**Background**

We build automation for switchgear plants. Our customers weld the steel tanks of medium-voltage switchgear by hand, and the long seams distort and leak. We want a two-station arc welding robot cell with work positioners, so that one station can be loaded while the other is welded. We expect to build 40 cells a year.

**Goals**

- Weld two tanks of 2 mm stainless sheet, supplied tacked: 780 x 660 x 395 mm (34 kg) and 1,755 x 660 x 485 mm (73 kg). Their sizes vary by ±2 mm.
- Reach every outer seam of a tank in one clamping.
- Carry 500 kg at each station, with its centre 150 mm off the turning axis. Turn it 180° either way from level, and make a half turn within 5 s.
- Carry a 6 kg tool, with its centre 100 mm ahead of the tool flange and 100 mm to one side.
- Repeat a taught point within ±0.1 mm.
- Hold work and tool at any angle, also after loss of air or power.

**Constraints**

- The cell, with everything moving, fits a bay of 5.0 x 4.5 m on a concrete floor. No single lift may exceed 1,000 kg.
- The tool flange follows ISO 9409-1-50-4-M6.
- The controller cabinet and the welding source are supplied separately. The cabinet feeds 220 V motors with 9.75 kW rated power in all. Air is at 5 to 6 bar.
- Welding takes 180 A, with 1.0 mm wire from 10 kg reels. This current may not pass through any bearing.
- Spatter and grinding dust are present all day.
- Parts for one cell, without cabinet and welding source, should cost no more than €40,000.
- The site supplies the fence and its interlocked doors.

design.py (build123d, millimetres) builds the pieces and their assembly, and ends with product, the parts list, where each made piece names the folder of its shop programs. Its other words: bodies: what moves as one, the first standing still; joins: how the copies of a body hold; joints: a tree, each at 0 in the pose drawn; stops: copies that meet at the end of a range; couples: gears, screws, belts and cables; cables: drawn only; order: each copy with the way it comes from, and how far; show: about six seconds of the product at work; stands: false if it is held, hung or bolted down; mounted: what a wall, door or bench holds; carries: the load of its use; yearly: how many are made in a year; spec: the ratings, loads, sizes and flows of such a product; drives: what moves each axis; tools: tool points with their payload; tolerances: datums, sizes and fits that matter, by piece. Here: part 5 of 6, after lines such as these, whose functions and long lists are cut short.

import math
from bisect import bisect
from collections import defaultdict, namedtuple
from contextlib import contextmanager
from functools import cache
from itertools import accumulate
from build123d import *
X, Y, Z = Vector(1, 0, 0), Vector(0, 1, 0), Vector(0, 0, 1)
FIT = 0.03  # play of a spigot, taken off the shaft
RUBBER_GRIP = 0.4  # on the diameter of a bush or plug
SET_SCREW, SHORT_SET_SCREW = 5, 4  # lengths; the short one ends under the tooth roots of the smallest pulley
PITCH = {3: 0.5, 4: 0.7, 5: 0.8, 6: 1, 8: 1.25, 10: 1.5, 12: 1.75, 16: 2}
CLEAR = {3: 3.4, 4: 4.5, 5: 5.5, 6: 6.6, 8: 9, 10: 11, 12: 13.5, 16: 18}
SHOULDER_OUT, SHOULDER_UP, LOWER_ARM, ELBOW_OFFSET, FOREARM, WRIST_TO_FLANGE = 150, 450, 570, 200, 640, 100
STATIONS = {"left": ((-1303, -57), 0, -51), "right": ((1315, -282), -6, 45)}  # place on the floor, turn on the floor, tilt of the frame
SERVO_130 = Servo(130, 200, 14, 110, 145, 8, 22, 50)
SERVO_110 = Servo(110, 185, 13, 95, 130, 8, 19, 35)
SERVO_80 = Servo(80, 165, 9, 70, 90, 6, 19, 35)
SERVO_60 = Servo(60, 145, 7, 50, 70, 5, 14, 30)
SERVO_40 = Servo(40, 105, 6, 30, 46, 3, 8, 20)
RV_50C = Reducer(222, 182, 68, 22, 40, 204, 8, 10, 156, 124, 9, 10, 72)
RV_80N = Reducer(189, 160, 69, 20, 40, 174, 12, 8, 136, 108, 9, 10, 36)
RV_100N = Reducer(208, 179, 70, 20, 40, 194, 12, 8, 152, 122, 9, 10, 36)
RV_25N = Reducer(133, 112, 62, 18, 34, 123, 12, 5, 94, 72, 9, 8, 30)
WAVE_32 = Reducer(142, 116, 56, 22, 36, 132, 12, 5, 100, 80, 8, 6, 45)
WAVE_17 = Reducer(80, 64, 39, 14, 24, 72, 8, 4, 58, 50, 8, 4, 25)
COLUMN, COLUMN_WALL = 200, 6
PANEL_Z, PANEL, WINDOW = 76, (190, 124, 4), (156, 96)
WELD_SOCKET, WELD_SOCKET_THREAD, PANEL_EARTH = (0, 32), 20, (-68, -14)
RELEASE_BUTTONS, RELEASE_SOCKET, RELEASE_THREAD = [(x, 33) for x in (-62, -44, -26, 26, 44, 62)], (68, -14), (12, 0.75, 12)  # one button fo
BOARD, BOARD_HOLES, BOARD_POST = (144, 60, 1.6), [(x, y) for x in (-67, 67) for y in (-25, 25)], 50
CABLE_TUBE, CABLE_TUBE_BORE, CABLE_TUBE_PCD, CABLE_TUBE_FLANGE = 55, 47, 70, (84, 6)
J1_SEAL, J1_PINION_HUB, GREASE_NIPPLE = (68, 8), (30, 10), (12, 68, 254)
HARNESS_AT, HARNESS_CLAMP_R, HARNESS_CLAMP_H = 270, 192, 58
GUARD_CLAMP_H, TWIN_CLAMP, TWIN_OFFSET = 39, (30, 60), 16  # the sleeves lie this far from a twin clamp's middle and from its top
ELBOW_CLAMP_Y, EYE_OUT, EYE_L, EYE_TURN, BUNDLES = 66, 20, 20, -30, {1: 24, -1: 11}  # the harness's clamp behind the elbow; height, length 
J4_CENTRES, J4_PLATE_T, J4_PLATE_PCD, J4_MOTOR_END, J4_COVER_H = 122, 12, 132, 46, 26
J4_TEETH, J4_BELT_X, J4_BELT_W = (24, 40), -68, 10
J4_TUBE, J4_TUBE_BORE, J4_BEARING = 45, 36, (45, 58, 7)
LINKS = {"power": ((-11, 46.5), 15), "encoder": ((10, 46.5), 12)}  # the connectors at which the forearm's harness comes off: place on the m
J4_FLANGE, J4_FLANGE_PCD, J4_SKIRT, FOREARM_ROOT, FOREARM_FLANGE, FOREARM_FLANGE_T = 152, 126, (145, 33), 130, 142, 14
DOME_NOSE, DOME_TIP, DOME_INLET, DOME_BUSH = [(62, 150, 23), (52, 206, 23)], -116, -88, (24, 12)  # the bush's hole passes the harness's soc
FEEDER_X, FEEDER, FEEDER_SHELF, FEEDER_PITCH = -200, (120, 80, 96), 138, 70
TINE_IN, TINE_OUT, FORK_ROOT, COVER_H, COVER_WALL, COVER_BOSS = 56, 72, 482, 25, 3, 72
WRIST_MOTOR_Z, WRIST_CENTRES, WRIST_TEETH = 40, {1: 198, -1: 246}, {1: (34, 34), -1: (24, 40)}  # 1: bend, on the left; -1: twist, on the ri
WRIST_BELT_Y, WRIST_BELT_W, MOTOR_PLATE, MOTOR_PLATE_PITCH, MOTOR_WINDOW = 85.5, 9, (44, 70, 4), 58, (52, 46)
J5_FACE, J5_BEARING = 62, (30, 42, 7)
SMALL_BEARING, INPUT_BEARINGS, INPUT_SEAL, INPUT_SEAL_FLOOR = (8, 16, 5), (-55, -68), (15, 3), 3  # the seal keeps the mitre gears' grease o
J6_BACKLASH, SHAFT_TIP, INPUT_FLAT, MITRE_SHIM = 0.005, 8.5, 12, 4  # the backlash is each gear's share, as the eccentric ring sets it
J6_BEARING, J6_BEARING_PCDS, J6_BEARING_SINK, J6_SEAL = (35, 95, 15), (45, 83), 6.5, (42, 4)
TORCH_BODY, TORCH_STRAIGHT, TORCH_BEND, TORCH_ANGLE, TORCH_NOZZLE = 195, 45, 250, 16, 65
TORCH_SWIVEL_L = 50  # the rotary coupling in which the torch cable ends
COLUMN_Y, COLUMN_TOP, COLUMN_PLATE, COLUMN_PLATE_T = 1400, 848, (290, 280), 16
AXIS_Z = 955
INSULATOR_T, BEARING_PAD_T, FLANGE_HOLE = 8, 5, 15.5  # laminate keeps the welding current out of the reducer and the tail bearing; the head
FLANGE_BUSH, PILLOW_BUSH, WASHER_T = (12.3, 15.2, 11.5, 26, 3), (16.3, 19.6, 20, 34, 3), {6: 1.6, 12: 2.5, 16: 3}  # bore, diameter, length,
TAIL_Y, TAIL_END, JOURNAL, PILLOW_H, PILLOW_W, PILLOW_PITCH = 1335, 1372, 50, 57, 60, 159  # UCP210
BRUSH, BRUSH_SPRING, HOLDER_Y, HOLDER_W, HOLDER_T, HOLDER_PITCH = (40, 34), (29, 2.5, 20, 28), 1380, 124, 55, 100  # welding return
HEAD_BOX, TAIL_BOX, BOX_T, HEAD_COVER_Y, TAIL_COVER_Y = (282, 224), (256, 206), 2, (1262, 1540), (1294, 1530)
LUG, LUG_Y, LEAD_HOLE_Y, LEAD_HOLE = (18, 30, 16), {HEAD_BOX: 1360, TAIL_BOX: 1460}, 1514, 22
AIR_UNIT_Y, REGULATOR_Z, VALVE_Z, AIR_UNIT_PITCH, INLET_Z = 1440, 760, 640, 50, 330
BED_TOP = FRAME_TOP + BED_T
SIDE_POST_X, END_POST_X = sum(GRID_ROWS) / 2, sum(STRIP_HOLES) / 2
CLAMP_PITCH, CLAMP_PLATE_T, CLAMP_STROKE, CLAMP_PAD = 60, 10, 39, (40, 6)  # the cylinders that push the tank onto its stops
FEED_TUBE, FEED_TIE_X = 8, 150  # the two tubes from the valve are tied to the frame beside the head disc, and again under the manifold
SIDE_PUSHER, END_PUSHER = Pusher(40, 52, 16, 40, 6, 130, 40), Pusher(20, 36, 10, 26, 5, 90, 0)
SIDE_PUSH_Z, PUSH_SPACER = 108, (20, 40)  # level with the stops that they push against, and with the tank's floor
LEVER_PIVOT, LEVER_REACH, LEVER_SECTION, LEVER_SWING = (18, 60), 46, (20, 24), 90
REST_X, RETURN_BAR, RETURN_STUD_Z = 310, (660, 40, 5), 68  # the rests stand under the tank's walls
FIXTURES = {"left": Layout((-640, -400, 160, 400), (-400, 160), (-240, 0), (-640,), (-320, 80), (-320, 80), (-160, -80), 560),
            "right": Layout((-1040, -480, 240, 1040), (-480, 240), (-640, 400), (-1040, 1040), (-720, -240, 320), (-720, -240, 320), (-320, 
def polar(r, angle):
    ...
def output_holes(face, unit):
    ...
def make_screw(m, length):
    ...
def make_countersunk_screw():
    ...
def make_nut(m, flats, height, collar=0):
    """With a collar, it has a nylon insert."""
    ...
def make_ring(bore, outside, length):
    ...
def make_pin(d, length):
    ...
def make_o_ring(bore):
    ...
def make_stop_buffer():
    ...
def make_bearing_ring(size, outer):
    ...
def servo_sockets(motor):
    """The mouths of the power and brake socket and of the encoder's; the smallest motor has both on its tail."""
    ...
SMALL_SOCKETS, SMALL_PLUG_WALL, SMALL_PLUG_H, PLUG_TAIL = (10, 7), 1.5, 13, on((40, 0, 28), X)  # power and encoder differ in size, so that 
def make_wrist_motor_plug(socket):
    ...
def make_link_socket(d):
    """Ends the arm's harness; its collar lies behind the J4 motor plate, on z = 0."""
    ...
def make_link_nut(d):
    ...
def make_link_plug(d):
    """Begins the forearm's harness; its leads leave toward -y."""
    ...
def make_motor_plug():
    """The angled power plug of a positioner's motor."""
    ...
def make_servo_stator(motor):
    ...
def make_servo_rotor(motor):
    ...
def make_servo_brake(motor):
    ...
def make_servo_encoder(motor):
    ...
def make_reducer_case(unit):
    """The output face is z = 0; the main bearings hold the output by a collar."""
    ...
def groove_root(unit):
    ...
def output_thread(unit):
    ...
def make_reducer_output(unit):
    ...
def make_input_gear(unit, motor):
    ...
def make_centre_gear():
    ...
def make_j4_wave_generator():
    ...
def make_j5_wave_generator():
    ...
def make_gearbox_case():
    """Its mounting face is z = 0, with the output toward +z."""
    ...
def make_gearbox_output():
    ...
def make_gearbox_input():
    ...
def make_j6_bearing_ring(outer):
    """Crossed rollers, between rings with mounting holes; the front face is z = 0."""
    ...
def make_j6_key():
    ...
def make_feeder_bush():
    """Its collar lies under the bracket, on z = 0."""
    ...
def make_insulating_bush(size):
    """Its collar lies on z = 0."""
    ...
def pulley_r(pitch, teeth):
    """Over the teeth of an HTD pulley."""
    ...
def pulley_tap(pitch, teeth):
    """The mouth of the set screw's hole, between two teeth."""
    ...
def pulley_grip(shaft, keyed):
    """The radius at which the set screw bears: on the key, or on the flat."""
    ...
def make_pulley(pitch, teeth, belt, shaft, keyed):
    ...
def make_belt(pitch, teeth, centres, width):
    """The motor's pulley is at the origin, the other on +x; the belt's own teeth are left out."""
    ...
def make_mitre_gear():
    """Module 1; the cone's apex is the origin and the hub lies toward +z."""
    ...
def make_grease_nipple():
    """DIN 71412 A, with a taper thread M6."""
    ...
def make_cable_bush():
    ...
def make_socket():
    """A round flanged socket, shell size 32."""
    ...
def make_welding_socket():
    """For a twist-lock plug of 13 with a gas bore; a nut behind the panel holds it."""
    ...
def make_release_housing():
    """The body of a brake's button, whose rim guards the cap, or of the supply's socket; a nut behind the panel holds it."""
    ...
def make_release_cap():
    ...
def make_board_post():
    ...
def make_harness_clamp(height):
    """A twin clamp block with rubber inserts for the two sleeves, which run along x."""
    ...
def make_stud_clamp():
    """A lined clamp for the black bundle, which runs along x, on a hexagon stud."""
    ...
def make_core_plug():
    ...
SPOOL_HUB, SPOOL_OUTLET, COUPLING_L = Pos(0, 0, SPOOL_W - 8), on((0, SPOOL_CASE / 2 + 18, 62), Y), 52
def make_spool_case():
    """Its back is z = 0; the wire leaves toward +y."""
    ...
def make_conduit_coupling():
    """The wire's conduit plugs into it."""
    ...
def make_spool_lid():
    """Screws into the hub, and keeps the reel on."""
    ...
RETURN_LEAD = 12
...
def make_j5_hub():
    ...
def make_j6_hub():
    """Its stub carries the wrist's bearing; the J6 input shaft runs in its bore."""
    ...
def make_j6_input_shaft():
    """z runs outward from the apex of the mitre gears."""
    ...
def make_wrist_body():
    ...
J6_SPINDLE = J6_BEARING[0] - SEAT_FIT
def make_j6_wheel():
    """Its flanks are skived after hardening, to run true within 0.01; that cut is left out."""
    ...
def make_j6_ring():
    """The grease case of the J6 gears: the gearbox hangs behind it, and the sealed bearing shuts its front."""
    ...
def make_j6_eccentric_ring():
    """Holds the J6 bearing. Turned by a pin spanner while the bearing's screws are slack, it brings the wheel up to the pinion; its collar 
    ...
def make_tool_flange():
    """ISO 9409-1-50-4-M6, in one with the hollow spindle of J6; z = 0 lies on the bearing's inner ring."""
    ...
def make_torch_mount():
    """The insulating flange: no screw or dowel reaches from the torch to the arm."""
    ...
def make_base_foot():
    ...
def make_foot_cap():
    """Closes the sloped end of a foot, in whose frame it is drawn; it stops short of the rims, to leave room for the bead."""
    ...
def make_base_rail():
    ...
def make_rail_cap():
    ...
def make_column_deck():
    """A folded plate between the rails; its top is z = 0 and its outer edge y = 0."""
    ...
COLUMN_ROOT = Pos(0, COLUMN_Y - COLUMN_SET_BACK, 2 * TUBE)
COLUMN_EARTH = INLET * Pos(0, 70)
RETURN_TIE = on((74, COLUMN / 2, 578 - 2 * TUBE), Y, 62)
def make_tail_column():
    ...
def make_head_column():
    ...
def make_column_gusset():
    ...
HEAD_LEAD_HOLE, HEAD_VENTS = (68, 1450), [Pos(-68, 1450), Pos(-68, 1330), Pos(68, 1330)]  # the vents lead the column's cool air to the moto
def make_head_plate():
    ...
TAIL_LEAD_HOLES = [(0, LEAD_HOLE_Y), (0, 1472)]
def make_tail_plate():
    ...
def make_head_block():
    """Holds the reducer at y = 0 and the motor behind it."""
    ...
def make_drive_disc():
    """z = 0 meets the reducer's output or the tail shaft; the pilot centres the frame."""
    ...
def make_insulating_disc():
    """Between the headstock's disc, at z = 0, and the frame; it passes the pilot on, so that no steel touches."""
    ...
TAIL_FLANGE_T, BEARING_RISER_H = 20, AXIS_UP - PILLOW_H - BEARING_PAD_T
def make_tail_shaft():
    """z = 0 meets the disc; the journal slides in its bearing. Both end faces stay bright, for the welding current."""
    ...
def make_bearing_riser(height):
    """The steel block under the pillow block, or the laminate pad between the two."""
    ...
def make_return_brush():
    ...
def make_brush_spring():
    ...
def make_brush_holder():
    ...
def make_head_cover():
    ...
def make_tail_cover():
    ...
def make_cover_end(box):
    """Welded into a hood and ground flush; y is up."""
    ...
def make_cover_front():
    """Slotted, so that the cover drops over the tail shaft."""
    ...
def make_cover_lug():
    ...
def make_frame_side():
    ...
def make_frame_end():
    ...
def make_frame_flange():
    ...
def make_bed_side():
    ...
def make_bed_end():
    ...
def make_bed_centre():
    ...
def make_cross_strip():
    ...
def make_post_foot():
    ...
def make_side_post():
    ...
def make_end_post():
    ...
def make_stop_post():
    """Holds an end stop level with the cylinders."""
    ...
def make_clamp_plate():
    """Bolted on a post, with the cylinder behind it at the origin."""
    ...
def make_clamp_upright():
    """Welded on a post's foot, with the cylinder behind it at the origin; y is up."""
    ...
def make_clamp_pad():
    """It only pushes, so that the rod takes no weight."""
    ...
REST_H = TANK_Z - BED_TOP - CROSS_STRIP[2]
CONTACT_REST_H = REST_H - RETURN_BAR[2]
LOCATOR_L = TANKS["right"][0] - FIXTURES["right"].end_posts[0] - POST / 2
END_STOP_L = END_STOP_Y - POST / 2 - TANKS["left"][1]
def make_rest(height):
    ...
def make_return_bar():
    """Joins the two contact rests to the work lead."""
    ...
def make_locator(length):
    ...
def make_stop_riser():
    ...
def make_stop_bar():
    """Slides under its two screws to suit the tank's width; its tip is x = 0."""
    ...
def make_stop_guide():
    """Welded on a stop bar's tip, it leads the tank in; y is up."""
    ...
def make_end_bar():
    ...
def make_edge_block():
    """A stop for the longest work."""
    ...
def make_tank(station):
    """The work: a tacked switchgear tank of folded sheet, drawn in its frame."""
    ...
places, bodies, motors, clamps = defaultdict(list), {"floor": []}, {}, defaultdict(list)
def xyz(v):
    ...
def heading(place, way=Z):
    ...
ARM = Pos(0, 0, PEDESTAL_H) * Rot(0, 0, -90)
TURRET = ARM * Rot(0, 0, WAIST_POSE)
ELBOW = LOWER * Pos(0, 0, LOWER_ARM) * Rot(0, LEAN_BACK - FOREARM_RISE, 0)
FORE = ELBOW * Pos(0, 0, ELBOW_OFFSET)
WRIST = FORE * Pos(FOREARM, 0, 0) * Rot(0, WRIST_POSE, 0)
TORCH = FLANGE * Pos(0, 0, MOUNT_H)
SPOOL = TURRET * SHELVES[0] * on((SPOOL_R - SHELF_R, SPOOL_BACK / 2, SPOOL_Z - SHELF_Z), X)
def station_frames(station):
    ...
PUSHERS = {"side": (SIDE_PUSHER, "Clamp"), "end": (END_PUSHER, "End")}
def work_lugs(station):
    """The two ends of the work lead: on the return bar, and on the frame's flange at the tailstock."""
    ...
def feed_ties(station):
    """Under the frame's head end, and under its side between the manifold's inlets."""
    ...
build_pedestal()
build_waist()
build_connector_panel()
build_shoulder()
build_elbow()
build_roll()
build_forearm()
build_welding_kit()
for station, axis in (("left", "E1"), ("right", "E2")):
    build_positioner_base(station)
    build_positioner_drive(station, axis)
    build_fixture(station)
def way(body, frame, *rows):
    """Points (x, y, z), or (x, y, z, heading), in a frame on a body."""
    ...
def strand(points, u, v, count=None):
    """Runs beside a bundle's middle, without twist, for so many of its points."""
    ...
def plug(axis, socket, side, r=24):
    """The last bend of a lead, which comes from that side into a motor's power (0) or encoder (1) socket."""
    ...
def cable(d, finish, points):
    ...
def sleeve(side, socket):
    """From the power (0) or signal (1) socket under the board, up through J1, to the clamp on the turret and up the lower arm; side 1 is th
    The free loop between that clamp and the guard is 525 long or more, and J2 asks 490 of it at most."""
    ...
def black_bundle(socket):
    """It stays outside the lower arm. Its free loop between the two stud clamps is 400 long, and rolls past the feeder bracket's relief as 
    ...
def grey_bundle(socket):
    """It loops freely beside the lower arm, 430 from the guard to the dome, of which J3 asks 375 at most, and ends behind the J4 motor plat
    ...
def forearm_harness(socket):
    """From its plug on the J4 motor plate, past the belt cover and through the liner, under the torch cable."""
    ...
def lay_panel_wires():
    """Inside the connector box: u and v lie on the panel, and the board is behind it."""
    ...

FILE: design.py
def lay_arm_cables():
    power, signal = black_bundle(0), black_bundle(1)
    ring = [polar(8.5, 60 * k) for k in range(6)]
    cable(7, BLACK_SLEEVE, strand(power, *ring[0], -1) + way("elbow", ELBOW, (-84, 112, 12)) + plug("J3", 0, (0, -1, 0)))
    cable(5, BLACK_SLEEVE, strand(signal, *ring[1]) + way("elbow", ELBOW, (-108, 170, 20)) + plug("J3", 1, (0, -1, 0)))
    cable(6, BLACK_SLEEVE, strand(power, *ring[2]) + way("elbow", ELBOW, (-104, 138, 64, (0.3, 0, 1)), (-70, 126, 116)) + plug("J4", 0, (0, -1, 0)))
    cable(5, BLACK_SLEEVE, strand(signal, *ring[3]) + way("elbow", ELBOW, (-116, 150, 60, (0.3, 0, 1)), (-60, 140, 100), (20, 146, 122)) + plug("J4", 1, (0, -1, 0)))
    for d, slot, x, y in ((10, (0, 0), 0, -3), (6, ring[4], 25, 5.5), (5, ring[5], -25, None)):  # welding lead and gas hose, from their own socket; feeder and torch switch
        lead = strand(power, *slot)
        if y:
            lead[:3] = way("floor", ARM, (-187, y, PANEL_Z - WELD_SOCKET[1], X), (-120, y, 36, X))
        cable(d, BLACK_SLEEVE, lead + way("elbow", ELBOW, (-160 + x / 2, 140, 66, (-0.7, 0, 1)), (FEEDER_X + x, 104, 128), (FEEDER_X + x, FEEDER[1] / 2, FEEDER_SHELF + 16, -Y)))
    power, signal = sleeve(-1, 0)[0], sleeve(-1, 1)[0]
    cable(10, GREY_SLEEVE, strand(power, 0, 10.6) + way("turret", TURRET, (-24, 34, 318)) + plug("J1", 0, (-1, 0, 0), 32))
    cable(5, GREY_SLEEVE, strand(signal, -8.2, 0) + way("turret", TURRET, (-20, 20, 380)) + plug("J1", 1, (-1, 0, 0)))
    cable(10, GREY_SLEEVE, strand(power, 0, -10.6) + way("turret", TURRET, (6, 50, 305), (40, 112, 322)) + plug("J2", 0, (1, 0, 0), 32))
    cable(5, GREY_SLEEVE, strand(signal, 8.2, 0) + way("turret", TURRET, (0, 56, 292), (36, 126, 308), (90, 168, 340)) + plug("J2", 1, (1, 0, 0)))
    level = SERVO_40.length + 12 - TINE_OUT
    for socket, aside_x in enumerate((-7.5, 7.5)):  # J6, and over it to J5
        x5, x6 = (wrist_motor_x(side) + aside_x for side in (1, -1))
        ends = ([(x6 - 32, level - 12, 53 + 6 * socket, (1, 0.4, 0)), (x6 - 4, level, WRIST_MOTOR_Z + 4, (0.6, 0, -0.8))],
                [(374, -4 + 6 * socket, 66, (1, -0.5, 0.1)), (x5 - 20, 6 - level, 66, (1, -0.5, 0)), (x5, -level, WRIST_MOTOR_Z + 5, -Z)])
        for k, end in enumerate(ends):
            cable(4.5, GREY_SLEEVE, strand(grey_bundle(socket), *polar(3.2, 45 + 90 * socket + 180 * k)))
            cable(4.5, GREY_SLEEVE, strand(forearm_harness(socket), 0, 4.6 * k - 2.3) + way("forearm", FORE, *end))
    cable(14, BLACK_SLEEVE, way("elbow", ELBOW, (FEEDER_X + FEEDER[0] / 2 + 18, 0, ELBOW_OFFSET + 4, X), (-70, 0, ELBOW_OFFSET + 5, X))
          + way("forearm", FORE, (FOREARM_ROOT + 12, 0, 5, X), (300, -8, 4), (400, 0, 8, X), (485, 0, 14), (586, 0, 41, X), (625, 0, 22, (0.6, 0, -0.8))) + way("wrist", WRIST, (20, 0, 0, X)) + way("flange", TORCH, (0, 0, TORCH_BODY - 26 - TORCH_SWIVEL_L, Z)))
    cable(7, BLACK_SLEEVE, way("turret", SPOOL * SPOOL_OUTLET, (0, 0, 20, Z), (0, 0, COUPLING_L + 10, Z))  # the wire conduit's loop reaches far back, to follow the arm down to the floor
          + way("turret", TURRET, (-90, 244, 704), (-220, 312, 797), (-560, 395, 878, (-1, 0, 0.35)), (-700, 226, 942)) + way("elbow", ELBOW, (-550, 20, 222), (FEEDER_X - FEEDER[0] / 2 - 18, 0, ELBOW_OFFSET, X)))


def round_frame(side, y):
    """Over a side tube, from above the bed to below the frame."""
    return [(622 * side, y, 80), (650 * side, y, -14, -Z), (596 * side, y, -78)]


def lay_station_cables(station, axis):
    ground, frame = station_frames(station)
    body, layout, lead_y = f"{station} frame", FIXTURES[station], HEAD_LEAD_HOLE[1] + INSULATOR_T
    power_plug = motors[axis][1] * servo_sockets(SERVO_130)[0] * PLUG_TAIL  # the motor's leads are threaded down by their bare ends, to the inlet box's terminals
    for k, (d, x, end) in enumerate(((10, 71, way("floor", power_plug, (0, 0, 0, -Z))), (6, 63, way("floor", ground, (84, 1484 + INSULATOR_T, 886)) + plug(axis, 1, (1, 0, 0))))):
        cable(d, BLACK_SLEEVE, way("floor", ground, (6 - 13 * k, 1490, INLET_Z, -Y), (20 - 16 * k, 1450, INLET_Z + 46, Z), (x, lead_y, 780, Z), (x, lead_y, COLUMN_TOP, Z)) + end)
    on_bar, on_flange = (lug * LUG_MOUTH for lug in work_lugs(station))
    cable(12, BLACK_SLEEVE, way(body, on_bar, (0, 0, 0, Z)) + way(body, frame, (40, layout.rests[0] - 170, RETURN_STUD_Z + 4, -Y), (84, -1165, RETURN_STUD_Z + 4, -Y)) + way(body, on_flange, (0, 0, 0, -Z)))
    cable(5, BLACK_SLEEVE, way("floor", ground, (45, 1510, INLET_Z + 20, X), (104, 1500, INLET_Z + 110), (126, 1466, VALVE_Z - 75, Z)))
    cable(2.5, EARTH_CORE, way("floor", ground * COLUMN_ROOT * COLUMN_EARTH, (0, -30, 12, Y), (0, -4.5, 1.5, Y)))
    tail, tie = ground * Rot(0, 0, 180), COLUMN_ROOT * RETURN_TIE
    outside = [(0, 1476, AXIS_Z - 4), (0, LEAD_HOLE_Y, 900, -Z), (0, LEAD_HOLE_Y, 830, -Z), (10, 1500, 740), (*xyz(tie * tie_eye(RETURN_LEAD)), heading(tie, X)), (104, 1496, 520), (112, AIR_UNIT_Y, 400, -Z), (110, AIR_UNIT_Y, INLET_Z + 18, -Z)]
    inside = [(0, TAIL_LEAD_HOLES[1][1], 915, -Z), (0, TAIL_LEAD_HOLES[1][1], 830, -Z), (30, AIR_UNIT_Y, INLET_Z + 60, -Z), (COLUMN / 2, AIR_UNIT_Y, INLET_Z, X)]
    cable(RETURN_LEAD, BLACK_SLEEVE, way("floor", tail, (0, TAIL_END + BRUSH[1] - 20, AXIS_Z, Y), (0, 1432, AXIS_Z, Y), *(outside if station == "left" else inside)))
    cable(8, AIR_TUBE, way("floor", ground, (128, AIR_UNIT_Y + 17, REGULATOR_Z, Y), (128, AIR_UNIT_Y + 48, REGULATOR_Z - 30, -Z), (128, AIR_UNIT_Y + 30, VALVE_Z + 45, -Z)))
    manifold, low = frame * Pos(SIDE_POST_X, layout.manifold, BED_TOP), FEED_LOOP_Z[station]
    for k, inlet in enumerate(MANIFOLD_INLETS):
        y, lane = layout.manifold + inlet.position.Y, AIR_UNIT_Y - 30 + 12 * k  # the slack for the frame's turn hangs behind the gusset
        tied = [point for tie in feed_ties(station) for point in way(body, tie * tie_eye(2 * FEED_TUBE), (0, FEED_TUBE * (k - 0.5), 0, X))]
        cable(FEED_TUBE, AIR_TUBE, way("floor", ground, (118, lane, VALVE_Z - 75, -Z), (118, lane, low + 34, -Z), (150, lane, low, X), (182, lane, low + 34, Z), (172, lane, 470, Z), (166, 1374, 580 + 12 * k), (170 + 10 * k, 1280, 710))
              + tied + way(body, frame, (650, y, -14, Z), (604, y, 60, -X)) + way(body, manifold * inlet, (0, 0, 0, -Z)))
    for n, ((_, kind, clamp), ports) in enumerate(zip(clamps[station], MANIFOLD_PORTS)):
        x, y, z = (frame.inverse() * clamp).position
        side, toward = math.copysign(1, x), math.copysign(1, layout.manifold - y)
        for k, end in enumerate(ports):
            lane, gap = 12 * n + 6 * k, 9 * k
            if kind == "lever":
                port = clamp * LEVER_PORTS[k]
                beside = y + 2.2 * ((frame.inverse() * port).position.Y - y)
                head = way(body, port, (0, 0, 0, Z)) + way(body, frame, (side * 440, beside, z - 200, X * side), (side * 520, beside, z - 200, (side, 0, -0.6)))
            else:
                beside = y + gap
                head = way(body, clamp * cylinder_ports(PUSHERS[kind][0])[k], (0, 0, 0, Z)) + (way(body, clamp, (0, 110 - 30 * k, -80 - 36 * k, -Z), (0, 20, -170 + gap, -Y)) if kind == "end" else [])
            if kind == "side":
                rows = [(510 + 30 * k, (y + layout.manifold) / 2, 240 + gap, Y * toward)]
            elif side > 0:
                rows = [(590 + lane / 2, beside + 20 * toward, 250), (560 + lane / 2, layout.manifold - 110 * toward, 190 + gap, Y * toward)]
            else:
                back = HOSE_CROSSINGS[station][y > -100] + 9 * ((2 * n + k) % 4)
                under = [round_frame(-1, beside)[2], (-380, beside + 40, -150 - lane), (130, back - 120 * (station == "left"), -86 - gap)]
                if station == "left" and y > -100:  # these two hang in a long loop
                    under = [(-600, beside + 150, -180 - 3 * gap), (-450, 560 + 10 * gap, -210 - 6 * gap), (-130, back + 300, -130 - gap), (240, back + 60, -90 - gap)]
                rows = [(-590, beside, 190), *round_frame(-1, beside)[:2], *under, (596, back, -78), (648, back, -14, Z), (600, back, 130),
                        (560, layout.manifold - 110, 200 + lane / 2)]
            cable(8, AIR_TUBE, head + way(body, frame, *rows) + way(body, manifold * end, (0, 0, 60, -Z), (0, 0, 0, -Z)))


BLACK_SLEEVE, GREY_SLEEVE, AIR_TUBE, EARTH_CORE = "black rubber", "#8c8f94 plastic", "#eee6ea plastic", "#9cc43a plastic"
FEED_LOOP_Z = {"left": 285, "right": 190}
HOSE_CROSSINGS = {"left": (-280, 150), "right": (-620, -110)}  # where the far side's tubes come round the frame

# Supply: the controller cabinet and the welding source stand apart; their cables end at the base's three sockets (motor power; encoders, brakes and stop; welding), the inlet boxes and the return terminals.
# 220 V three-phase from the cabinet's eight servo amplifiers, which trip on overload and whose contactors the two-channel stop relay opens:
#   J2, E1, E2 10 A (30 A peak) and J1 5 A (15 A) on 1.5 mm2 and contacts of 40 A; J3 3 A (9 A) on 0.75 mm2; J4 2.8 A (8 A) on 0.5 mm2; J5 and J6 1 A (3 A) on 0.3 mm2.
#   J3 and J4 run in the black bundle, J1, J2, J5 and J6 in the grey one, E1 and E2 inside their head columns. The forearm's harness, for J5 and J6, plugs in on the J4 motor plate.
# 24 V, 10 A from the cabinet's control supply, of which 4.7 A are drawn: the arm's six brakes (2.7 A, fused at 4 A) through the brake board, on two cores of each motor's cable;
#   the brakes of E1 and E2 (0.8 A each) from their amplifiers, behind the stop relay's contacts; the clamp valves (0.13 A each) and their pressure switches from the inlet boxes.
#   Each arm brake has a switch of its own, which only its amplifier's brake output opens, once the motor holds. Ahead of all six lie two force-guided relays in series, one on each stop channel;
#   any amplifier's alarm drops both, and the stop relay reads their break contacts before it resets.
#   To move the arm without drive power, a 24 V battery pack is plugged into the release socket: each of the panel's six buttons then opens one brake while it is held, through the board's 2 A fuse
#   and past relays and amplifiers. The arm is slung before J2 or J3 is let go.
# 24 V, 3.3 A from the welding source to the feeder's motor; its lead, in the black bundle, also carries the torch's collision switch.
# 5 V, 0.15 A from each amplifier to its absolute encoder, on a screened cable of its own; a 3.6 V lithium cell on the brake board keeps the arm's counts.
# Earth: a core in each motor's cable, and a screw of its own on the connector panel and on each head column.
# Welding current, 180 A at 24 V: 25 mm2 lead and gas hose in the black bundle to the feeder, torch cable through J4 and J6 to the torch's rotary coupling; feeder and torch are insulated from the arm.
#   It returns by the brass rests, on which the clamps press the tank, the copper bar, a 35 mm2 work lead, the bright faces of flange, disc and tail shaft, the brush and its 35 mm2 lead.
#   Laminate parts the frame from the reducer and the pillow block from its column, so the brush is the only way: no current passes a bearing or an earth core, and a worn brush only stops the arc.
# Air, 6 bar: regulator, valve, manifold, and two tubes to each clamp. The manifold's sequence valves close the end cylinders first, then the side cylinders, then the lever clamps.
#   The valve keeps its place without current; the lever clamps' cams and the side cylinders' rod locks hold without air.
#   With the rated 4900 N upside down, four lever clamps give 6960 N, and each pair of rests keeps 850 N or more. On its side, two locked cylinders hold 4050 N and friction (0.15) 2090 more.
#   The end cylinders only slide the tank onto its stops: 157 N each, which dishes its 2 mm end plate by 0.15.
# The fence and its interlocked doors, which keep people from the arm and the frames, belong to the site and are left out
cables = []
lay_arm_cables()
lay_panel_wires()
lay_station_cables("left", "E1")
lay_station_cables("right", "E2")

if __name__ == "__main__":
    assembly = Compound(children=[
        *[at * make_floor_plate() for at in places["Floor plate"]],  # Floor plate
        *[at * make_pedestal_column() for at in places["Pedestal column"]],  # Pedestal column
        *[at * make_pedestal_top() for at in places["Pedestal top"]],  # Pedestal top
        *[at * make_pedestal_gusset() for at in places["Pedestal gusset"]],  # Pedestal gusset
        *[at * make_turret() for at in places["Turret"]],  # Turret
        *[at * make_ring(CABLE_TUBE - FIT, *J1_SEAL) for at in places["Waist seal"]],  # Waist seal
        *[at * make_reducer_case(RV_50C) for at in places["J1 reducer case"]],  # J1 reducer case
        *[at * make_reducer_output(RV_50C) for at in places["J1 reducer output"]],  # J1 reducer output
        *[at * make_centre_gear() for at in places["J1 reducer centre gear"]],  # J1 reducer centre gear
        *[at * make_stop_buffer() for at in places["Stop buffer"]],  # Stop buffer
        *[at * make_stop_pin() for at in places["Stop pin"]],  # Stop pin
        *[at * make_grease_nipple() for at in places["Grease nipple"]],  # Grease nipple
        *[at * make_set_screw(6) for at in places["Grease plug"]],  # Grease plug
        *[at * make_o_ring(CABLE_TUBE) for at in places["O-ring 55"]],  # O-ring 55
        *[at * make_o_ring(groove_root(RV_25N)) for at in places["O-ring 109"]],  # O-ring 109
        *[at * make_o_ring(groove_root(RV_80N)) for at in places["O-ring 157"]],  # O-ring 157
        *[at * make_o_ring(groove_root(RV_100N)) for at in places["O-ring 176"]],  # O-ring 176
        *[at * make_o_ring(groove_root(RV_50C)) for at in places["O-ring 179"]],  # O-ring 179
        *[at * make_arm_base() for at in places["Arm base"]],  # Arm base
        *[at * make_cable_tube() for at in places["Cable tube"]],  # Cable tube
        *[at * make_servo_stator(SERVO_110) for at in places["Servo 110 stator"]],  # Servo 110 stator
        *[at * make_servo_rotor(SERVO_110) for at in places["Servo 110 rotor"]],  # Servo 110 rotor
        *[at * make_servo_brake(SERVO_110) for at in places["Servo 110 brake"]],  # Servo 110 brake
        *[at * make_servo_encoder(SERVO_110) for at in places["Servo 110 encoder"]],  # Servo 110 encoder
        *[at * make_j1_pinion() for at in places["J1 pinion"]],  # J1 pinion
        *[at * make_set_screw(5) for at in places["Set screw M5"]],  # Set screw M5
        *[at * make_connector_panel() for at in places["Connector panel"]],  # Connector panel
        *[at * make_socket() for at in places["Panel socket"]],  # Panel socket
        *[at * make_welding_socket() for at in places["Welding socket"]],  # Welding socket
        *[at * make_nut(WELD_SOCKET_THREAD, 24, 5) for at in places["Socket nut"]],  # Socket nut
        *[at * make_release_housing() for at in places["Release button"]],  # Release button
        *[at * make_release_cap() for at in places["Release button cap"]],  # Release button cap
        *[at * make_release_housing() for at in places["Release socket"]],  # Release socket
        *[at * make_nut(RELEASE_THREAD[0], 14, 2) for at in places["Release nut"]],  # Release nut
        *[at * make_ring(4.3, 9, 2) for at in places["Earth terminal"]],  # Earth terminal
        *[at * make_board_post() for at in places["Board post"]],  # Board post
        *[at * make_brake_board() for at in places["Brake board"]],  # Brake board
        *[at * make_reducer_case(RV_80N) for at in places["J2 reducer case"]],  # J2 reducer case
        *[at * make_reducer_output(RV_80N) for at in places["J2 reducer output"]],  # J2 reducer output
        *[at * make_input_gear(RV_80N, SERVO_130) for at in places["J2 reducer input"]],  # J2 reducer input
        *[at * make_servo_stator(SERVO_130) for at in places["Servo 130 stator"]],  # Servo 130 stator
        *[at * make_servo_rotor(SERVO_130) for at in places["Servo 130 rotor"]],  # Servo 130 rotor
        *[at * make_servo_brake(SERVO_130) for at in places["Servo 130 brake"]],  # Servo 130 brake
        *[at * make_servo_encoder(SERVO_130) for at in places["Servo 130 encoder"]],  # Servo 130 encoder
        *[at * make_lower_arm() for at in places["Lower arm"]],  # Lower arm
        *[at * make_harness_guard() for at in places["Harness guard"]],  # Harness guard
        *[at * make_harness_clamp(GUARD_CLAMP_H) for at in places["Guard clamp"]],  # Guard clamp
        *[at * make_stud_clamp() for at in places["Arm harness clamp"]],  # Arm harness clamp
        *[at * make_core_plug() for at in places["Core plug"]],  # Core plug
        *[at * make_elbow_housing() for at in places["Elbow housing"]],  # Elbow housing
        *[at * make_stud_clamp() for at in places["Elbow harness clamp"]],  # Elbow harness clamp
        *[at * make_reducer_case(RV_25N) for at in places["J3 reducer case"]],  # J3 reducer case
        *[at * make_reducer_output(RV_25N) for at in places["J3 reducer output"]],  # J3 reducer output
        *[at * make_input_gear(RV_25N, SERVO_80) for at in places["J3 reducer input"]],  # J3 reducer input
        *[at * make_servo_stator(SERVO_80) for at in places["Servo 80 stator"]],  # Servo 80 stator
        *[at * make_servo_rotor(SERVO_80) for at in places["Servo 80 rotor"]],  # Servo 80 rotor
        *[at * make_servo_brake(SERVO_80) for at in places["Servo 80 brake"]],  # Servo 80 brake
        *[at * make_servo_encoder(SERVO_80) for at in places["Servo 80 encoder"]],  # Servo 80 encoder
        *[at * make_reducer_case(WAVE_32) for at in places["J4 reducer case"]],  # J4 reducer case
        *[at * make_reducer_output(WAVE_32) for at in places["J4 reducer output"]],  # J4 reducer output
        *[at * make_j4_wave_generator() for at in places["J4 reducer wave generator"]],  # J4 reducer wave generator
        *[at * make_j4_drive_tube() for at in places["J4 drive tube"]],  # J4 drive tube
        *[at * make_j4_motor_plate() for at in places["J4 motor plate"]],  # J4 motor plate
        *[at * make_j4_nut_bar() for at in places["J4 nut bar"]],  # J4 nut bar
        *[at * make_link_socket(LINKS["power"][1]) for at in places["Link power socket"]],  # Link power socket
        *[at * make_link_nut(LINKS["power"][1]) for at in places["Link power nut"]],  # Link power nut
        *[at * make_link_plug(LINKS["power"][1]) for at in places["Link power plug"]],  # Link power plug
        *[at * make_link_socket(LINKS["encoder"][1]) for at in places["Link encoder socket"]],  # Link encoder socket
        *[at * make_link_nut(LINKS["encoder"][1]) for at in places["Link encoder nut"]],  # Link encoder nut
        *[at * make_link_plug(LINKS["encoder"][1]) for at in places["Link encoder plug"]],  # Link encoder plug
        *[at * make_bearing_ring(J4_BEARING, True) for at in places["Bearing 6809 outer ring"]],  # Bearing 6809 outer ring
        *[at * make_bearing_ring(J4_BEARING, False) for at in places["Bearing 6809 inner ring"]],  # Bearing 6809 inner ring
        *[at * make_servo_stator(SERVO_60) for at in places["Servo 60 stator"]],  # Servo 60 stator
        *[at * make_servo_rotor(SERVO_60) for at in places["Servo 60 rotor"]],  # Servo 60 rotor
        *[at * make_servo_brake(SERVO_60) for at in places["Servo 60 brake"]],  # Servo 60 brake
        *[at * make_servo_encoder(SERVO_60) for at in places["Servo 60 encoder"]],  # Servo 60 encoder
        *[at * make_pulley(5, J4_TEETH[1], J4_BELT_W, J4_TUBE, False) for at in places["J4 tube pulley"]],  # J4 tube pulley
        *[at * make_set_screw(4, SHORT_SET_SCREW) for at in places["Set screw M4"]],  # Set screw M4
        *[at * make_pulley(5, J4_TEETH[0], J4_BELT_W, SERVO_60.shaft, True) for at in places["J4 motor pulley"]],  # J4 motor pulley

        *[at * make_belt(5, J4_TEETH, J4_CENTRES, J4_BELT_W) for at in places["J4 belt"]],  # J4 belt
        *[at * make_j4_belt_cover() for at in places["J4 belt cover"]],  # J4 belt cover
        *[at * make_cable_dome() for at in places["Cable dome"]],  # Cable dome
        *[at * make_ring(BUNDLES[-1], DOME_BUSH[0] + RUBBER_GRIP, DOME_BUSH[1]) for at in places["Dome bush"]],  # Dome bush
        *[at * make_j4_flange() for at in places["J4 flange"]],  # J4 flange
        *[at * make_j4_liner() for at in places["J4 liner"]],  # J4 liner
        *[at * make_forearm() for at in places["Forearm"]],  # Forearm
        *[at * make_wrist_body() for at in places["Wrist body"]],  # Wrist body
        *[at * make_bearing_ring(SMALL_BEARING, True) for at in places["Bearing 688 outer ring"]],  # Bearing 688 outer ring
        *[at * make_bearing_ring(SMALL_BEARING, False) for at in places["Bearing 688 inner ring"]],  # Bearing 688 inner ring
        *[at * make_mitre_gear() for at in places["Mitre gear"]],  # Mitre gear
        *[at * make_ring(8.05, 10.5, MITRE_SHIM) for at in places["Mitre shim"]],  # Mitre shim
        *[at * make_pin(4, 10) for at in places["Dowel 4x10"]],  # Dowel 4x10
        *[at * make_j6_ring() for at in places["J6 ring"]],  # J6 ring
        *[at * make_j6_eccentric_ring() for at in places["J6 eccentric ring"]],  # J6 eccentric ring
        *[at * make_ring(J6_SPINDLE, *J6_SEAL) for at in places["J6 seal"]],  # J6 seal
        *[at * make_gearbox_case() for at in places["J6 reducer case"]],  # J6 reducer case
        *[at * make_gearbox_output() for at in places["J6 reducer output"]],  # J6 reducer output
        *[at * make_gearbox_input() for at in places["J6 reducer input"]],  # J6 reducer input
        *[at * make_j6_wheel() for at in places["J6 wheel"]],  # J6 wheel
        *[at * make_j6_bearing_ring(True) for at in places["J6 bearing outer ring"]],  # J6 bearing outer ring
        *[at * make_j6_bearing_ring(False) for at in places["J6 bearing inner ring"]],  # J6 bearing inner ring
        *[at * make_ring(35.1, 45, 1) for at in places["J6 wheel spacer"]],  # J6 wheel spacer
        *[at * make_j6_key() for at in places["J6 key"]],  # J6 key
        *[at * make_tool_flange() for at in places["Tool flange"]],  # Tool flange
        *[at * make_bearing_ring(J5_BEARING, True) for at in places["Bearing 6806 outer ring"]],  # Bearing 6806 outer ring
        *[at * make_bearing_ring(J5_BEARING, False) for at in places["Bearing 6806 inner ring"]],  # Bearing 6806 inner ring
        *[at * make_reducer_case(WAVE_17) for at in places["J5 reducer case"]],  # J5 reducer case
        *[at * make_reducer_output(WAVE_17) for at in places["J5 reducer output"]],  # J5 reducer output
        *[at * make_j5_wave_generator() for at in places["J5 reducer wave generator"]],  # J5 reducer wave generator
        *[at * make_j5_hub() for at in places["J5 hub"]],  # J5 hub
        *[at * make_j6_hub() for at in places["J6 hub"]],  # J6 hub
        *[at * make_j6_input_shaft() for at in places["J6 input shaft"]],  # J6 input shaft
        *[at * make_ring(SMALL_BEARING[0], *INPUT_SEAL) for at in places["Input shaft seal"]],  # Input shaft seal
        *[at * make_ring(8.05, 10.5, INPUT_BEARINGS[0] - INPUT_BEARINGS[1] - SMALL_BEARING[2]) for at in places["Input shaft spacer"]],  # Input shaft spacer
        *[at * make_wrist_motor_plate() for at in places["Wrist motor plate"]],  # Wrist motor plate
        *[at * make_servo_stator(SERVO_40) for at in places["Servo 40 stator"]],  # Servo 40 stator
        *[at * make_servo_rotor(SERVO_40) for at in places["Servo 40 rotor"]],  # Servo 40 rotor
        *[at * make_servo_brake(SERVO_40) for at in places["Servo 40 brake"]],  # Servo 40 brake
        *[at * make_servo_encoder(SERVO_40) for at in places["Servo 40 encoder"]],  # Servo 40 encoder
        *[at * make_wrist_motor_plug(SMALL_SOCKETS[0]) for at in places["Wrist motor plug"]],  # Wrist motor plug
        *[at * make_wrist_motor_plug(SMALL_SOCKETS[1]) for at in places["Wrist encoder plug"]],  # Wrist encoder plug
        *[at * make_pulley(3, 34, WRIST_BELT_W, 8, True) for at in places["Wrist pulley 34"]],  # Wrist pulley 34
        *[at * make_pulley(3, 24, WRIST_BELT_W, 8, True) for at in places["Wrist pulley 24"]],  # Wrist pulley 24
        *[at * make_pulley(3, 40, WRIST_BELT_W, 8, False) for at in places["Wrist pulley 40"]],  # Wrist pulley 40
        *[at * make_belt(3, WRIST_TEETH[1], WRIST_CENTRES[1], WRIST_BELT_W) for at in places["J5 belt"]],  # J5 belt
        *[at * make_left_cover() for at in places["Left forearm cover"]],  # Left forearm cover
        *[at * make_belt(3, WRIST_TEETH[-1], WRIST_CENTRES[-1], WRIST_BELT_W) for at in places["J6 belt"]],  # J6 belt
        *[at * make_right_cover() for at in places["Right forearm cover"]],  # Right forearm cover
        *[at * make_pin(6, 12) for at in places["Dowel 6x12"]],  # Dowel 6x12
        *[at * make_torch_mount() for at in places["Torch mount"]],  # Torch mount
        *[at * make_ring(6.4, 12, WASHER_T[6]) for at in places["Washer M6"]],  # Washer M6
        *[at * make_torch_body() for at in places["Torch body"]],  # Torch body
        *[at * make_torch_swivel() for at in places["Torch swivel"]],  # Torch swivel
        *[at * make_torch_nut() for at in places["Torch nut"]],  # Torch nut
        *[at * make_torch_neck() for at in places["Torch neck"]],  # Torch neck
        *[at * make_feeder_bracket() for at in places["Feeder bracket"]],  # Feeder bracket
        *[at * make_feeder_insulator() for at in places["Feeder insulator"]],  # Feeder insulator
        *[at * make_feeder_bush() for at in places["Feeder bush"]],  # Feeder bush
        *[at * make_wire_feeder() for at in places["Wire feeder"]],  # Wire feeder
        *[at * make_harness_bracket() for at in places["Harness bracket"]],  # Harness bracket
        *[at * make_harness_clamp(HARNESS_CLAMP_H) for at in places["Harness clamp"]],  # Harness clamp
        *[at * make_nut(6, 10, 5.2, 1.8) for at in places["Lock nut M6"]],  # Lock nut M6
        *[at * make_spool_bracket() for at in places["Spool bracket"]],  # Spool bracket
        *[at * make_spool_case() for at in places["Spool case"]],  # Spool case
        *[at * make_conduit_coupling() for at in places["Conduit coupling"]],  # Conduit coupling
        *[at * make_wire_reel() for at in places["Wire reel"]],  # Wire reel
        *[at * make_spool_lid() for at in places["Spool lid"]],  # Spool lid
        *[at * make_base_foot() for at in places["Base foot"]],  # Base foot
        *[at * make_foot_cap() for at in places["Foot cap"]],  # Foot cap
        *[at * make_base_rail() for at in places["Base rail"]],  # Base rail
        *[at * make_rail_cap() for at in places["Rail cap"]],  # Rail cap
        *[at * make_column_deck() for at in places["Column deck"]],  # Column deck
        *[at * make_head_column() for at in places["Head column"]],  # Head column
        *[at * make_head_plate() for at in places["Head plate"]],  # Head plate
        *[at * make_column_gusset() for at in places["Column gusset"]],  # Column gusset
        *[at * make_tail_column() for at in places["Tail column"]],  # Tail column
        *[at * make_tail_plate() for at in places["Tail plate"]],  # Tail plate
        *[at * make_regulator() for at in places["Air regulator"]],  # Air regulator
        *[at * make_clamp_valve() for at in places["Clamp valve"]],  # Clamp valve
        *[at * make_inlet_box() for at in places["Inlet box"]],  # Inlet box
        *[at * make_return_terminal() for at in places["Return terminal"]],  # Return terminal
        *[at * make_cable_bush() for at in places["Cable bush"]],  # Cable bush
        *[at * make_head_block() for at in places["Head block"]],  # Head block
        *[at * make_reducer_case(RV_100N) for at in places["Positioner reducer case"]],  # Positioner reducer case
        *[at * make_reducer_output(RV_100N) for at in places["Positioner reducer output"]],  # Positioner reducer output
        *[at * make_input_gear(RV_100N, SERVO_130) for at in places["Positioner reducer input"]],  # Positioner reducer input
        *[at * make_motor_plug() for at in places["Motor plug"]],  # Motor plug
        *[at * make_drive_disc() for at in places["Drive disc"]],  # Drive disc
        *[at * make_bearing_riser(BEARING_RISER_H) for at in places["Bearing riser"]],  # Bearing riser
        *[at * make_bearing_riser(BEARING_PAD_T) for at in places["Bearing pad"]],  # Bearing pad
        *[at * make_insulating_disc() for at in places["Insulating disc"]],  # Insulating disc
        *[at * make_insulating_bush(FLANGE_BUSH) for at in places["Flange bush"]],  # Flange bush
        *[at * make_insulating_bush(PILLOW_BUSH) for at in places["Pillow block bush"]],  # Pillow block bush
        *[at * make_ring(13, 24, WASHER_T[12]) for at in places["Washer M12"]],  # Washer M12
        *[at * make_frame_side() for at in places["Frame side"]],  # Frame side
        *[at * make_frame_end() for at in places["Frame end"]],  # Frame end
        *[at * make_frame_flange() for at in places["Frame flange"]],  # Frame flange
        *[at * make_tail_shaft() for at in places["Tail shaft"]],  # Tail shaft
        *[at * make_pillow_block() for at in places["Pillow block"]],  # Pillow block
        *[at * make_pillow_ring() for at in places["Pillow block ring"]],  # Pillow block ring
        *[at * make_ring(17, 30, WASHER_T[16]) for at in places["Washer M16"]],  # Washer M16
        *[at * make_brush_holder() for at in places["Brush holder"]],  # Brush holder
        *[at * make_brush_spring() for at in places["Brush spring"]],  # Brush spring
        *[at * make_return_brush() for at in places["Return brush"]],  # Return brush
        *[at * make_ring(8.4, 16, 1.6) for at in places["Washer M8"]],  # Washer M8
        *[at * make_head_cover() for at in places["Head cover"]],  # Head cover
        *[at * make_cover_end(HEAD_BOX) for at in places["Head cover end"]],  # Head cover end
        *[at * make_cover_end(TAIL_BOX) for at in places["Cover end"]],  # Cover end
        *[at * make_cover_lug() for at in places["Cover lug"]],  # Cover lug
        *[at * make_tail_cover() for at in places["Tail cover"]],  # Tail cover
        *[at * make_cover_front() for at in places["Cover front"]],  # Cover front
        *[at * make_bed_side() for at in places["Bed side"]],  # Bed side
        *[at * make_bed_end() for at in places["Bed end"]],  # Bed end
        *[at * make_bed_centre() for at in places["Bed centre"]],  # Bed centre
        *[at * make_cross_strip() for at in places["Cross strip"]],  # Cross strip
        *[at * make_rest(REST_H) for at in places["Rest"]],  # Rest
        *[at * make_rest(CONTACT_REST_H) for at in places["Contact rest"]],  # Contact rest
        *[at * make_return_bar() for at in places["Return bar"]],  # Return bar
        *[at * make_cable_lug() for at in places["Cable lug"]],  # Cable lug
        *[at * make_post_foot() for at in places["Post foot"]],  # Post foot
        *[at * make_side_post() for at in places["Side post"]],  # Side post
        *[at * make_post_plug() for at in places["Post plug"]],  # Post plug
        *[at * make_cable_tie(RETURN_LEAD) for at in places["Cable tie"]],  # Cable tie
        *[at * make_cable_tie(2 * FEED_TUBE) for at in places["Tube tie"]],  # Tube tie
        *[at * make_end_post() for at in places["End post"]],  # End post
        *[at * make_stop_post() for at in places["Stop post"]],  # Stop post
        *[at * make_stop_riser() for at in places["Stop riser"]],  # Stop riser
        *[at * make_stop_bar() for at in places["Stop bar"]],  # Stop bar
        *[at * make_stop_guide() for at in places["Stop guide"]],  # Stop guide
        *[at * make_locator(END_STOP_L) for at in places["End stop"]],  # End stop
        *[at * make_air_manifold() for at in places["Air manifold"]],  # Air manifold
        *[at * make_tank("left") for at in places["Left tank"]],  # Left tank
        *[at * make_clamp_pad() for at in places["Clamp pad"]],  # Clamp pad
        *[at * make_clamp_plate() for at in places["Clamp plate"]],  # Clamp plate
        *[at * make_clamp_upright() for at in places["Clamp upright"]],  # Clamp upright
        *[at * make_ring(CLEAR[8], *PUSH_SPACER) for at in places["Clamp spacer"]],  # Clamp spacer
        *[at * make_cylinder_barrel(SIDE_PUSHER) for at in places["Clamp cylinder"]],  # Clamp cylinder
        *[at * make_cylinder_rod() for at in places["Clamp rod"]],  # Clamp rod
        *[at * make_cylinder_barrel(END_PUSHER) for at in places["End cylinder"]],  # End cylinder
        *[at * make_end_rod() for at in places["End rod"]],  # End rod
        *[at * make_countersunk_screw() for at in places["Pad screw"]],  # Pad screw
        *[at * make_lever_clamp_body() for at in places["Lever clamp body"]],  # Lever clamp body
        *[at * make_lever_clamp_arm() for at in places["Lever clamp arm"]],  # Lever clamp arm
        *[at * make_end_bar() for at in places["End bar"]],  # End bar
        *[at * make_edge_block() for at in places["Edge block"]],  # Edge block
        *[at * make_locator(LOCATOR_L) for at in places["Locator"]],  # Locator
        *[at * make_tank("right") for at in places["Right tank"]],  # Right tank
        *[at * make_screw(3, 10) for at in places["Screw M3x10"]],  # Screw M3x10
        *[at * make_screw(4, 6) for at in places["Screw M4x6"]],  # Screw M4x6
        *[at * make_screw(4, 8) for at in places["Screw M4x8"]],  # Screw M4x8
        *[at * make_screw(4, 10) for at in places["Screw M4x10"]],  # Screw M4x10
        *[at * make_screw(4, 12) for at in places["Screw M4x12"]],  # Screw M4x12
        *[at * make_screw(4, 14) for at in places["Screw M4x14"]],  # Screw M4x14
        *[at * make_screw(4, 16) for at in places["Screw M4x16"]],  # Screw M4x16
        *[at * make_screw(5, 10) for at in places["Screw M5x10"]],  # Screw M5x10
        *[at * make_screw(5, 16) for at in places["Screw M5x16"]],  # Screw M5x16
        *[at * make_screw(5, 20) for at in places["Screw M5x20"]],  # Screw M5x20
        *[at * make_screw(5, 25) for at in places["Screw M5x25"]],  # Screw M5x25
        *[at * make_screw(5, 30) for at in places["Screw M5x30"]],  # Screw M5x30
        *[at * make_screw(6, 10) for at in places["Screw M6x10"]],  # Screw M6x10
        *[at * make_screw(6, 14) for at in places["Screw M6x14"]],  # Screw M6x14
        *[at * make_screw(6, 16) for at in places["Screw M6x16"]],  # Screw M6x16
        *[at * make_screw(6, 20) for at in places["Screw M6x20"]],  # Screw M6x20
        *[at * make_screw(6, 25) for at in places["Screw M6x25"]],  # Screw M6x25
        *[at * make_screw(6, 30) for at in places["Screw M6x30"]],  # Screw M6x30
        *[at * make_screw(6, 50) for at in places["Screw M6x50"]],  # Screw M6x50
        *[at * make_screw(6, 70) for at in places["Screw M6x70"]],  # Screw M6x70
        *[at * make_screw(8, 12) for at in places["Screw M8x12"]],  # Screw M8x12
        *[at * make_screw(8, 16) for at in places["Screw M8x16"]],  # Screw M8x16
        *[at * make_screw(8, 20) for at in places["Screw M8x20"]],  # Screw M8x20
        *[at * make_screw(8, 25) for at in places["Screw M8x25"]],  # Screw M8x25
        *[at * make_screw(8, 30) for at in places["Screw M8x30"]],  # Screw M8x30
        *[at * make_screw(8, 35) for at in places["Screw M8x35"]],  # Screw M8x35
        *[at * make_screw(8, 55) for at in places["Screw M8x55"]],  # Screw M8x55
        *[at * make_screw(10, 12) for at in places["Screw M10x12"]],  # Screw M10x12
        *[at * make_screw(10, 20) for at in places["Screw M10x20"]],  # Screw M10x20
        *[at * make_screw(10, 25) for at in places["Screw M10x25"]],  # Screw M10x25
        *[at * make_screw(10, 30) for at in places["Screw M10x30"]],  # Screw M10x30
        *[at * make_screw(10, 35) for at in places["Screw M10x35"]],  # Screw M10x35
        *[at * make_screw(10, 40) for at in places["Screw M10x40"]],  # Screw M10x40
        *[at * make_screw(10, 45) for at in places["Screw M10x45"]],  # Screw M10x45
        *[at * make_screw(10, 50) for at in places["Screw M10x50"]],  # Screw M10x50
        *[at * make_screw(10, 90) for at in places["Screw M10x90"]],  # Screw M10x90
        *[at * make_screw(12, 30) for at in places["Screw M12x30"]],  # Screw M12x30
        *[at * make_screw(12, 45) for at in places["Screw M12x45"]],  # Screw M12x45
        *[at * make_screw(12, 55) for at in places["Screw M12x55"]],  # Screw M12x55
        *[at * make_screw(16, 35) for at in places["Screw M16x35"]],  # Screw M16x35
        *[at * make_screw(16, 100) for at in places["Screw M16x100"]],  # Screw M16x100
    ])

STEEL, SHAFT_STEEL, GEAR_STEEL, IRON, CAST_ALU, ALU = "mild steel S235", "steel C45", "alloy steel 42CrMo4", "ductile iron", "aluminium A356", "aluminium 6061-T6"
LAMINATE = "phenolic laminate"
BLUE, YELLOW, GREY, GRAPHITE, BLACK, BLACKENED = "#0a48dc paint", "#ffc800 paint", "#858585 paint", "#3a3c40 paint", "#18181a paint", "blackened steel"
# Rated figures; in fast moves J1 turns its motor at 3100 rpm, J3 at 3900, J4 at 4600, J5 at 4900 and J6 at 5700, within what these frames allow.
# At that speed the J6 mitre gears turn at 3400 rpm (3.6 m/s) and the pinion at 310.
# Play at the J6 flange: 1.3 arcmin from the spur pair as set, 1.0 from the gearbox and 0.5 from the mitre gears; that is 0.02 at the torch's tip and 0.08 at 100 off the axis.
SERVOS = {130: "AC servo motor 130 frame, 220 V 2400 W 7.7 N m 3000 rpm, with 24 V 12 N m brake, shaft seal and 17-bit absolute encoder",
          110: "AC servo motor 110 frame, 220 V 1200 W 4 N m 3000 rpm, with 24 V 8 N m brake, shaft seal and 17-bit absolute encoder",
          80: "AC servo motor 80 frame, 220 V 750 W 2.4 N m 3000 rpm, with 24 V 3.2 N m brake, shaft seal and 17-bit absolute encoder",
          60: "AC servo motor 60 frame, 220 V 400 W 1.27 N m 3000 rpm, with 24 V 1.3 N m brake, shaft seal and 17-bit absolute encoder",
          40: "AC servo motor 40 frame, 220 V 100 W 0.32 N m 3000 rpm, with 24 V 0.32 N m brake, shaft seal and 17-bit absolute encoder"}
# The strain wave and planetary reducers come sealed and greased. The cycloidal ones run in grease that the castings hold, each with a nipple and an outlet plug;
# an O-ring seals each case, liquid gasket the faces of outputs and motors, and thread lock the screws that reach the grease.
# The insides of all are drawn as case, output and input only
REDUCERS = {"J1": "hollow cycloidal reducer RV-50C, 32.54:1, with main bearings, seal and centre gear", "J2": "cycloidal reducer RV-80N, 101:1, with main bearings and seal",
            "J3": "cycloidal reducer RV-25N, 126:1, with main bearings and seal", "Positioner": "cycloidal reducer RV-100N, 161:1, with main bearings and seal",
            "J4": "hollow strain wave reducer SHG-32-50, sealed, with crossed roller bearing", "J5": "strain wave reducer SHG-17-80, sealed, with crossed roller bearing",
            "J6": "low-backlash planetary gearbox, 32 frame, 11:1, 3 arcmin, 4.5 N m (12 peak), sealed, with input shaft and hardened and ground output pinion, module 1, 17 teeth"}
CROSSED_ROLLERS = "sealed crossed roller bearing with mounting holes, 35 x 95 x 15"
STUD_CLAMP = "rubber-lined cable clamp 24 on a stud M8"
RELEASE_BUTTON = "momentary push button M12 x 0.75 with guard rim, 24 V 2 A, IP65"
WELDING_TORCH, SPOOL_HOLDER = "robot welding torch 350 A with collision switch and rotary cable coupling", "wire spool holder with brake hub and case"
PILLOW_BLOCK, AIR_CYLINDER = "pillow block ball bearing UCP210", "compact air cylinder 40 bore x 50 stroke, with a lengthened rod and a sprung one-way rod lock of 1400 N, which air at the retract port opens"
END_CYLINDER = "compact air cylinder 20 bore x 50 stroke, with a lengthened plain rod"
LEVER_CLAMP = "air lever clamp cylinder, 63 bore x 80 stroke, 95 N m at 6 bar, with a self-locking cam that holds 300 N m, and pilot check valve"


def made(name, material, finish, **more):
    return {"folder": name.lower().replace(" ", "_"), "material": material, "finish": finish, **more}


def bought(name, finish, grams=None, **more):
    return {"bought": name, "finish": finish, **({"grams": grams} if grams else {}), **more}


def threads(holes, m, depth, male=False):
    return [{"male": male, "d": m, "pitch": PITCH[m], "from": xyz(hole), "to": xyz(hole * Pos(0, 0, -depth))} for hole in holes]


def output_threads(unit):
    return threads(output_holes(Location(), unit), unit.out_screw, output_thread(unit))


def pulley_thread(pitch, teeth, shaft, keyed):
    return threads([pulley_tap(pitch, teeth)], 4, pulley_r(pitch, teeth) - pulley_grip(shaft, keyed))


def fine_thread(d, pitch, length, male=False):
    return [{"male": male, "d": d, "pitch": pitch, "from": [0, 0, 0], "to": [0, 0, length]}]


def in_line(mouth, reducer_seat, motor_face, motor_seat):
    """The seats of a cycloidal reducer and of its motor: both H7, and within 0.03 of one axis."""
    (d, depth, _), spigot = reducer_seat[-1], motor_seat[0][0]
    reducer, motor = xyz(mouth * Pos(d / 2, 0, 10 - depth)), xyz(motor_face * Pos(spigot / 2, 0, -2))
    return {"general": "ISO 2768-mK", "datums": [xyz(motor_face * Pos(spigot / 2 + 5, 0)), reducer],
            "features": [{"at": reducer, "size": "H7", "ra": 1.6}, {"at": motor, "size": "H7", "position": 0.03, "ra": 1.6}]}


def go_to(angles, seconds, steady=False, **others):
    return {"move": {**{f"J{k + 1}": angle for k, angle in enumerate(angles)}, **others}, "seconds": seconds, **({"steady": True} if steady else {})}


LEFT_CLAMPS_OPEN = {name: LEVER_SWING if kind == "lever" else CLAMP_STROKE for name, kind, _ in clamps["left"]}
END_SEAM = [(-118, -6, 47, 44, -54, 43), (-111, 7, 29, 43, -58, 41), (-106, 22, 7, 40, -58, 38), (-102, 40, -23, 37, -53, 34)]
LONG_SEAM = [(104, -20, 45, -6, -87, -20), (89, -23, 48, 2, -90, 3), (74, -17, 42, 12, -84, 25), (59, -5, 31, 21, -77, 38)]
SHOW = [go_to((-128, -6, 35, 41, -40, 40), 1.6, E1=80, E2=-55), go_to(END_SEAM[0], 0.25), *[go_to(point, 0.3, True) for point in END_SEAM[1:]], go_to((-116, 16, -4, 39, -39, 37), 0.25),
        go_to((-30, -15, 0, 0, -20, 0), 0.5, True), go_to((105, -27, 32, -7, -69, -15), 0.9, True, E1=-STATIONS["left"][2]), go_to(LONG_SEAM[0], 0.25),
        *[go_to(point, 0.3, True) for point in LONG_SEAM[1:]], go_to((55, -13, 20, 20, -60, 38), 0.25), go_to((0,) * 6, 1.1, E2=0, **LEFT_CLAMPS_OPEN)]

pieces = {
    "Floor plate": made("Floor plate", STEEL, BLUE),
    "Pedestal column": made("Pedestal column", STEEL, BLUE),
    "Pedestal top": made("Pedestal top", STEEL, BLUE),
    "Pedestal gusset": made("Pedestal gusset", STEEL, BLUE),
    "Turret": made("Turret", IRON, BLUE),
    "Waist seal": bought("rotary shaft lip seal 55 x 68 x 8", "black rubber", 15, material="rubber NBR"),
    "J1 reducer case": bought(REDUCERS["J1"], "steel", 6600),
    "J1 reducer output": bought(REDUCERS["J1"], "steel", 7400, threads=output_threads(RV_50C)),
    "J1 reducer centre gear": bought(REDUCERS["J1"], "steel", 2200),
    "Stop buffer": bought("urethane buffer 40 x 24 x 22, 95 Shore A", "#26272b plastic", 14, material="TPU"),
    "Stop pin": made("Stop pin", GEAR_STEEL, BLACKENED),
    "Grease nipple": bought("grease nipple DIN 71412 A M6", "zinc steel", 2, threads=threads([Location()], 6, 7, male=True)),
    "Grease plug": bought("socket sealing plug M6, taper thread", "zinc steel", 1, threads=threads([Location()], 6, SET_SCREW, male=True)),
    "O-ring 55": bought("ORING 55x2", "black rubber", material="rubber NBR"),
    "O-ring 109": bought("ORING 109x2", "black rubber", material="rubber NBR"),
    "O-ring 157": bought("ORING 157x2", "black rubber", material="rubber NBR"),
    "O-ring 176": bought("ORING 176x2", "black rubber", material="rubber NBR"),
    "O-ring 179": bought("ORING 179x2", "black rubber", material="rubber NBR"),
    "Arm base": made("Arm base", IRON, BLUE),
    "Cable tube": made("Cable tube", STEEL, BLACKENED),
    "Servo 110 stator": bought(SERVOS[110], BLACK, 3300),
    "Servo 110 rotor": bought(SERVOS[110], "steel", 1500),
    "Servo 110 brake": bought(SERVOS[110], BLACK, 1000),
    "Servo 110 encoder": bought(SERVOS[110], BLACK, 200),
    "J1 pinion": made("J1 pinion", GEAR_STEEL, "steel"),
    "Set screw M5": bought("ISO4026 M5x5", BLACKENED),
    "Connector panel": made("Connector panel", STEEL, "zinc steel"),
    "Panel socket": bought("keyed flanged round socket, shell 32; power insert 6 x 41 A and 24 x 22 A, or signal insert 54 x 13 A", "zinc steel", 150),
    "Welding socket": bought("insulated panel socket for the welding lead, 200 A, with gas bore", "black plastic", 70, threads=fine_thread(WELD_SOCKET_THREAD, 1.5, -14, male=True)),
    "Socket nut": bought("insulating lock nut M20 x 1.5", "black plastic", 3, threads=fine_thread(WELD_SOCKET_THREAD, 1.5, 5)),
    "Release button": bought(RELEASE_BUTTON, "zinc steel", 7, threads=fine_thread(*RELEASE_THREAD[:2], -RELEASE_THREAD[2], male=True)),
    "Release button cap": bought(RELEASE_BUTTON, "#ffc800 plastic", 1),
    "Release socket": bought("keyed panel socket M12 x 0.75, 2 poles, 24 V 4 A", "zinc steel", 8, threads=fine_thread(*RELEASE_THREAD[:2], -RELEASE_THREAD[2], male=True)),
    "Release nut": bought("panel nut M12 x 0.75", "zinc steel", 1, threads=fine_thread(*RELEASE_THREAD[:2], 2)),
    "Earth terminal": bought("earth ring terminal M4 with toothed washer", "brass", 1),
    "Board post": bought("brass hexagon spacer M3 x 50", "brass", 8, threads=threads([Pos(0, 0, BOARD_POST)], 3, BOARD_POST)),
    "Brake board": made("Brake board", "FR4", "green plastic"),
    "J2 reducer case": bought(REDUCERS["J2"], "steel", 3300),
    "J2 reducer output": bought(REDUCERS["J2"], "steel", 5900, threads=output_threads(RV_80N)),
    "J2 reducer input": bought(REDUCERS["J2"], "steel", 400),
    "Servo 130 stator": bought(SERVOS[130], BLACK, 5600),
    "Servo 130 rotor": bought(SERVOS[130], "steel", 2600),
    "Servo 130 brake": bought(SERVOS[130], BLACK, 1500),
    "Servo 130 encoder": bought(SERVOS[130], BLACK, 300),
    "Lower arm": made("Lower arm", IRON, BLUE),
    "Harness guard": made("Harness guard", STEEL, BLUE),
    "Guard clamp": bought("twin cable clamp block with rubber inserts, 24 and 11, 39 high", "black plastic", 45, material="PP"),
    "Arm harness clamp": bought(STUD_CLAMP, BLACKENED, 50, threads=threads([Location()], 8, 10, male=True)),
